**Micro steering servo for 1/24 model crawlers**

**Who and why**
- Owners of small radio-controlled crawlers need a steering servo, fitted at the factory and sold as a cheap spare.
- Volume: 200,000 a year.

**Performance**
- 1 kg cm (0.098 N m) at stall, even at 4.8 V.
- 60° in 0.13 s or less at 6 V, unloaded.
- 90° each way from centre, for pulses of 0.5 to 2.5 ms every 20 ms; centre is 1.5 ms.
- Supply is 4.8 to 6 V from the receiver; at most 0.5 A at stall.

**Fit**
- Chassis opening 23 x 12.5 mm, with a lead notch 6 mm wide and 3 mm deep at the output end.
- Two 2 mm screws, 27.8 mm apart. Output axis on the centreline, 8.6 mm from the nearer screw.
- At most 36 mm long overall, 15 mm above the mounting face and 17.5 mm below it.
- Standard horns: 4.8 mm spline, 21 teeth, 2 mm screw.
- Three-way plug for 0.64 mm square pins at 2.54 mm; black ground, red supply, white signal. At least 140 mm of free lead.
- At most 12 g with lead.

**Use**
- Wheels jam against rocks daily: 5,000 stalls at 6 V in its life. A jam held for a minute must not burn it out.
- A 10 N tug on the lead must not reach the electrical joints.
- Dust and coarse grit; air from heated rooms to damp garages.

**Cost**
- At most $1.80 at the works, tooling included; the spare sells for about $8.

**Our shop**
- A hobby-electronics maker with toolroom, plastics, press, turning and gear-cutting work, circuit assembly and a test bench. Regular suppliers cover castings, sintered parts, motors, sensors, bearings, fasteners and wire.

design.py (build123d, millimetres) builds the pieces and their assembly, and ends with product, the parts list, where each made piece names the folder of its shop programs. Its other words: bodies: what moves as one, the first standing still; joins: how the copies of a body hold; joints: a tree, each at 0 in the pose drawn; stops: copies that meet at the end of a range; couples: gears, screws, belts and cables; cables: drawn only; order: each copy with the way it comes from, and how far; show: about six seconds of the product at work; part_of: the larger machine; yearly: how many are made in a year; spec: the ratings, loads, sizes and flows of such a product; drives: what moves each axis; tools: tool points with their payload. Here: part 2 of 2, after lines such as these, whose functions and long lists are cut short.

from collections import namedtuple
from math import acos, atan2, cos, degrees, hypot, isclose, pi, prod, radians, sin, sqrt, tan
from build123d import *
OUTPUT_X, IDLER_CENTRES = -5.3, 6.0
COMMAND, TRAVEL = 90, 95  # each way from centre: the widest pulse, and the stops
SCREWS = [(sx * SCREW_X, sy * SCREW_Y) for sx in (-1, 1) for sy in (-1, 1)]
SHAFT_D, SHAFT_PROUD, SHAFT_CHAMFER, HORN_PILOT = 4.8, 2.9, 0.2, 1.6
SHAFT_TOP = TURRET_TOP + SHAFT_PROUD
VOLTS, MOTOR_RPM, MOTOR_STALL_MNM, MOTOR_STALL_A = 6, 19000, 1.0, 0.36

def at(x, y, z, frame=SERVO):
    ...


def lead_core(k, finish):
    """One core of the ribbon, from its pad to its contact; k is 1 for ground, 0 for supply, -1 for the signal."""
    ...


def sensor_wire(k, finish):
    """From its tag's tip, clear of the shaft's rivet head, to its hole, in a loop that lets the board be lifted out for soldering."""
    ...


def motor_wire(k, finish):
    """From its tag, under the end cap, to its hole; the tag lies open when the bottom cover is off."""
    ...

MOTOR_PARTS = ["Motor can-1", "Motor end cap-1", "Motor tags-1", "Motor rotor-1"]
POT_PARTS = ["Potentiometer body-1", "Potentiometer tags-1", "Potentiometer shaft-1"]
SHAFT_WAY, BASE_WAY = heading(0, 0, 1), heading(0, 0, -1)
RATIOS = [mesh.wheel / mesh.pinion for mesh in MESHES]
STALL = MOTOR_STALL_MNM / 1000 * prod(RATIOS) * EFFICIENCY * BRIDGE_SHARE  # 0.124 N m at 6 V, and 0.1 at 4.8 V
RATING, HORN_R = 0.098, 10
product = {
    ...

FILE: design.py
    "drives": [{"joint": "steer", "by": ["Motor can-1", "Motor rotor-1"], "rated": round(STALL / 3, 3), "peak": round(STALL, 3),
                "speed": round(MOTOR_RPM / 60 * 360 / prod(RATIOS), -1), "brake": False}],
    "tools": [{"on": "Output gear-1", "at": at(OUTPUT_X - HORN_R, 0, SHAFT_TOP - SHAFT_PROUD / 2), "payload_kg": 1}],
    # Supply: 4.8 to 6 V from the receiver, 10 mA at rest and 0.36 A at stall; red core to J1.2, black core (ground) to J1.1, both 28 AWG.
    # Logic: 3.3 V, 5 mA, from the regulator U3 (250 mA), for the controller U1 and the potentiometer.
    # Command: a pulse each 20 ms, 1.5 ms at centre and 1 ms more or less for 90 degrees; white core to J1.3, then through R1 to U1; R2 holds an open input low.
    # Motor: 0.36 A at most from the bridge U2 (4 A peak); U1 cuts its drive to a third after a second's stall; two 32 AWG wires from J2 to its tags.
    # Potentiometer: 0.7 mA; three 32 AWG wires from J3 (3.3 V, wiper to U1's converter, ground) to its tags.
    # There is no fuse, brake or stop button: without pulses the bridge lets go.
    # All wires are soldered at the board and the tags, and the lead is crimped at the plug. Its three cores are one ribbon
    "cables": [
        lead_core(1, "black plastic"), lead_core(0, "#e03a30 plastic"), lead_core(-1, "white plastic"),
        sensor_wire(-1, "black plastic"), sensor_wire(0, "white plastic"), sensor_wire(1, "red plastic"),
        motor_wire(-1, "red plastic"), motor_wire(1, "black plastic"),
    ],
    "order": [
        {"put": ["Middle case-1"]},
        {"put": ["Idler pin-1"], "from": SHAFT_WAY, "travel": 15},
        {"put": POT_PARTS, "from": BASE_WAY, "travel": 25},
        {"group": "motor", "steps": [{"put": MOTOR_PARTS}, {"put": ["Motor pinion-1"], "from": SHAFT_WAY, "travel": 5}]},
        {"put": ["@motor"], "from": BASE_WAY, "travel": 20},
        # Plug, collar and board come on the lead: the contacts crimped and pushed in from the back, the collar threaded on, the cores soldered.
        # The five inner wires are soldered as the board goes in. That group is listed piece by piece
        {"put": ["Plug housing-1", "Socket contact-1", "Socket contact-2", "Socket contact-3"], "from": [0, 0, 1], "travel": 20},
        {"put": ["Control board-1"], "from": BASE_WAY, "travel": 10},
        {"put": ["Lead collar-1"], "from": BASE_WAY, "travel": 10},
        {"put": ["Bottom cover-1"], "from": BASE_WAY, "travel": 15},
        # The case now stands on its bottom cover. Teeth, pin and shaft are greased as the gears go on; the grease isn't a piece
        {"put": ["First gear-1"], "from": SHAFT_WAY, "travel": 15},
        {"put": ["Second gear-1"], "from": SHAFT_WAY, "travel": 15},
        {"put": ["Third gear-1"], "from": SHAFT_WAY, "travel": 15},
        # With the potentiometer centred, the flat sets the lug midway between the stops; the props take the push.
        {"put": ["Output gear-1"], "from": SHAFT_WAY, "travel": 10},
        {"put": ["Top cover-1"], "from": SHAFT_WAY, "travel": 20},
        # After the screws, the test bench sends pulses of known width through the plug; the controller stores its clock's trim, centre and both ends.
        {"put": [f"Case screw-{k + 1}" for k in range(len(SCREWS))], "from": BASE_WAY, "travel": 25},
    ],
    "show": [{"move": {"steer": angle}, "seconds": seconds} for angle, seconds in ((45, 0.8), (-45, 1.0), (COMMAND, 1.4), (-COMMAND, 1.8), (0, 1.0))],
    "part_of": "1/24 scale model crawler",
    "spec": {
        "grams": 9,
        "volts": VOLTS,
        "loads": [{"joint": "steer", "newton_metres": RATING}],
    },
}
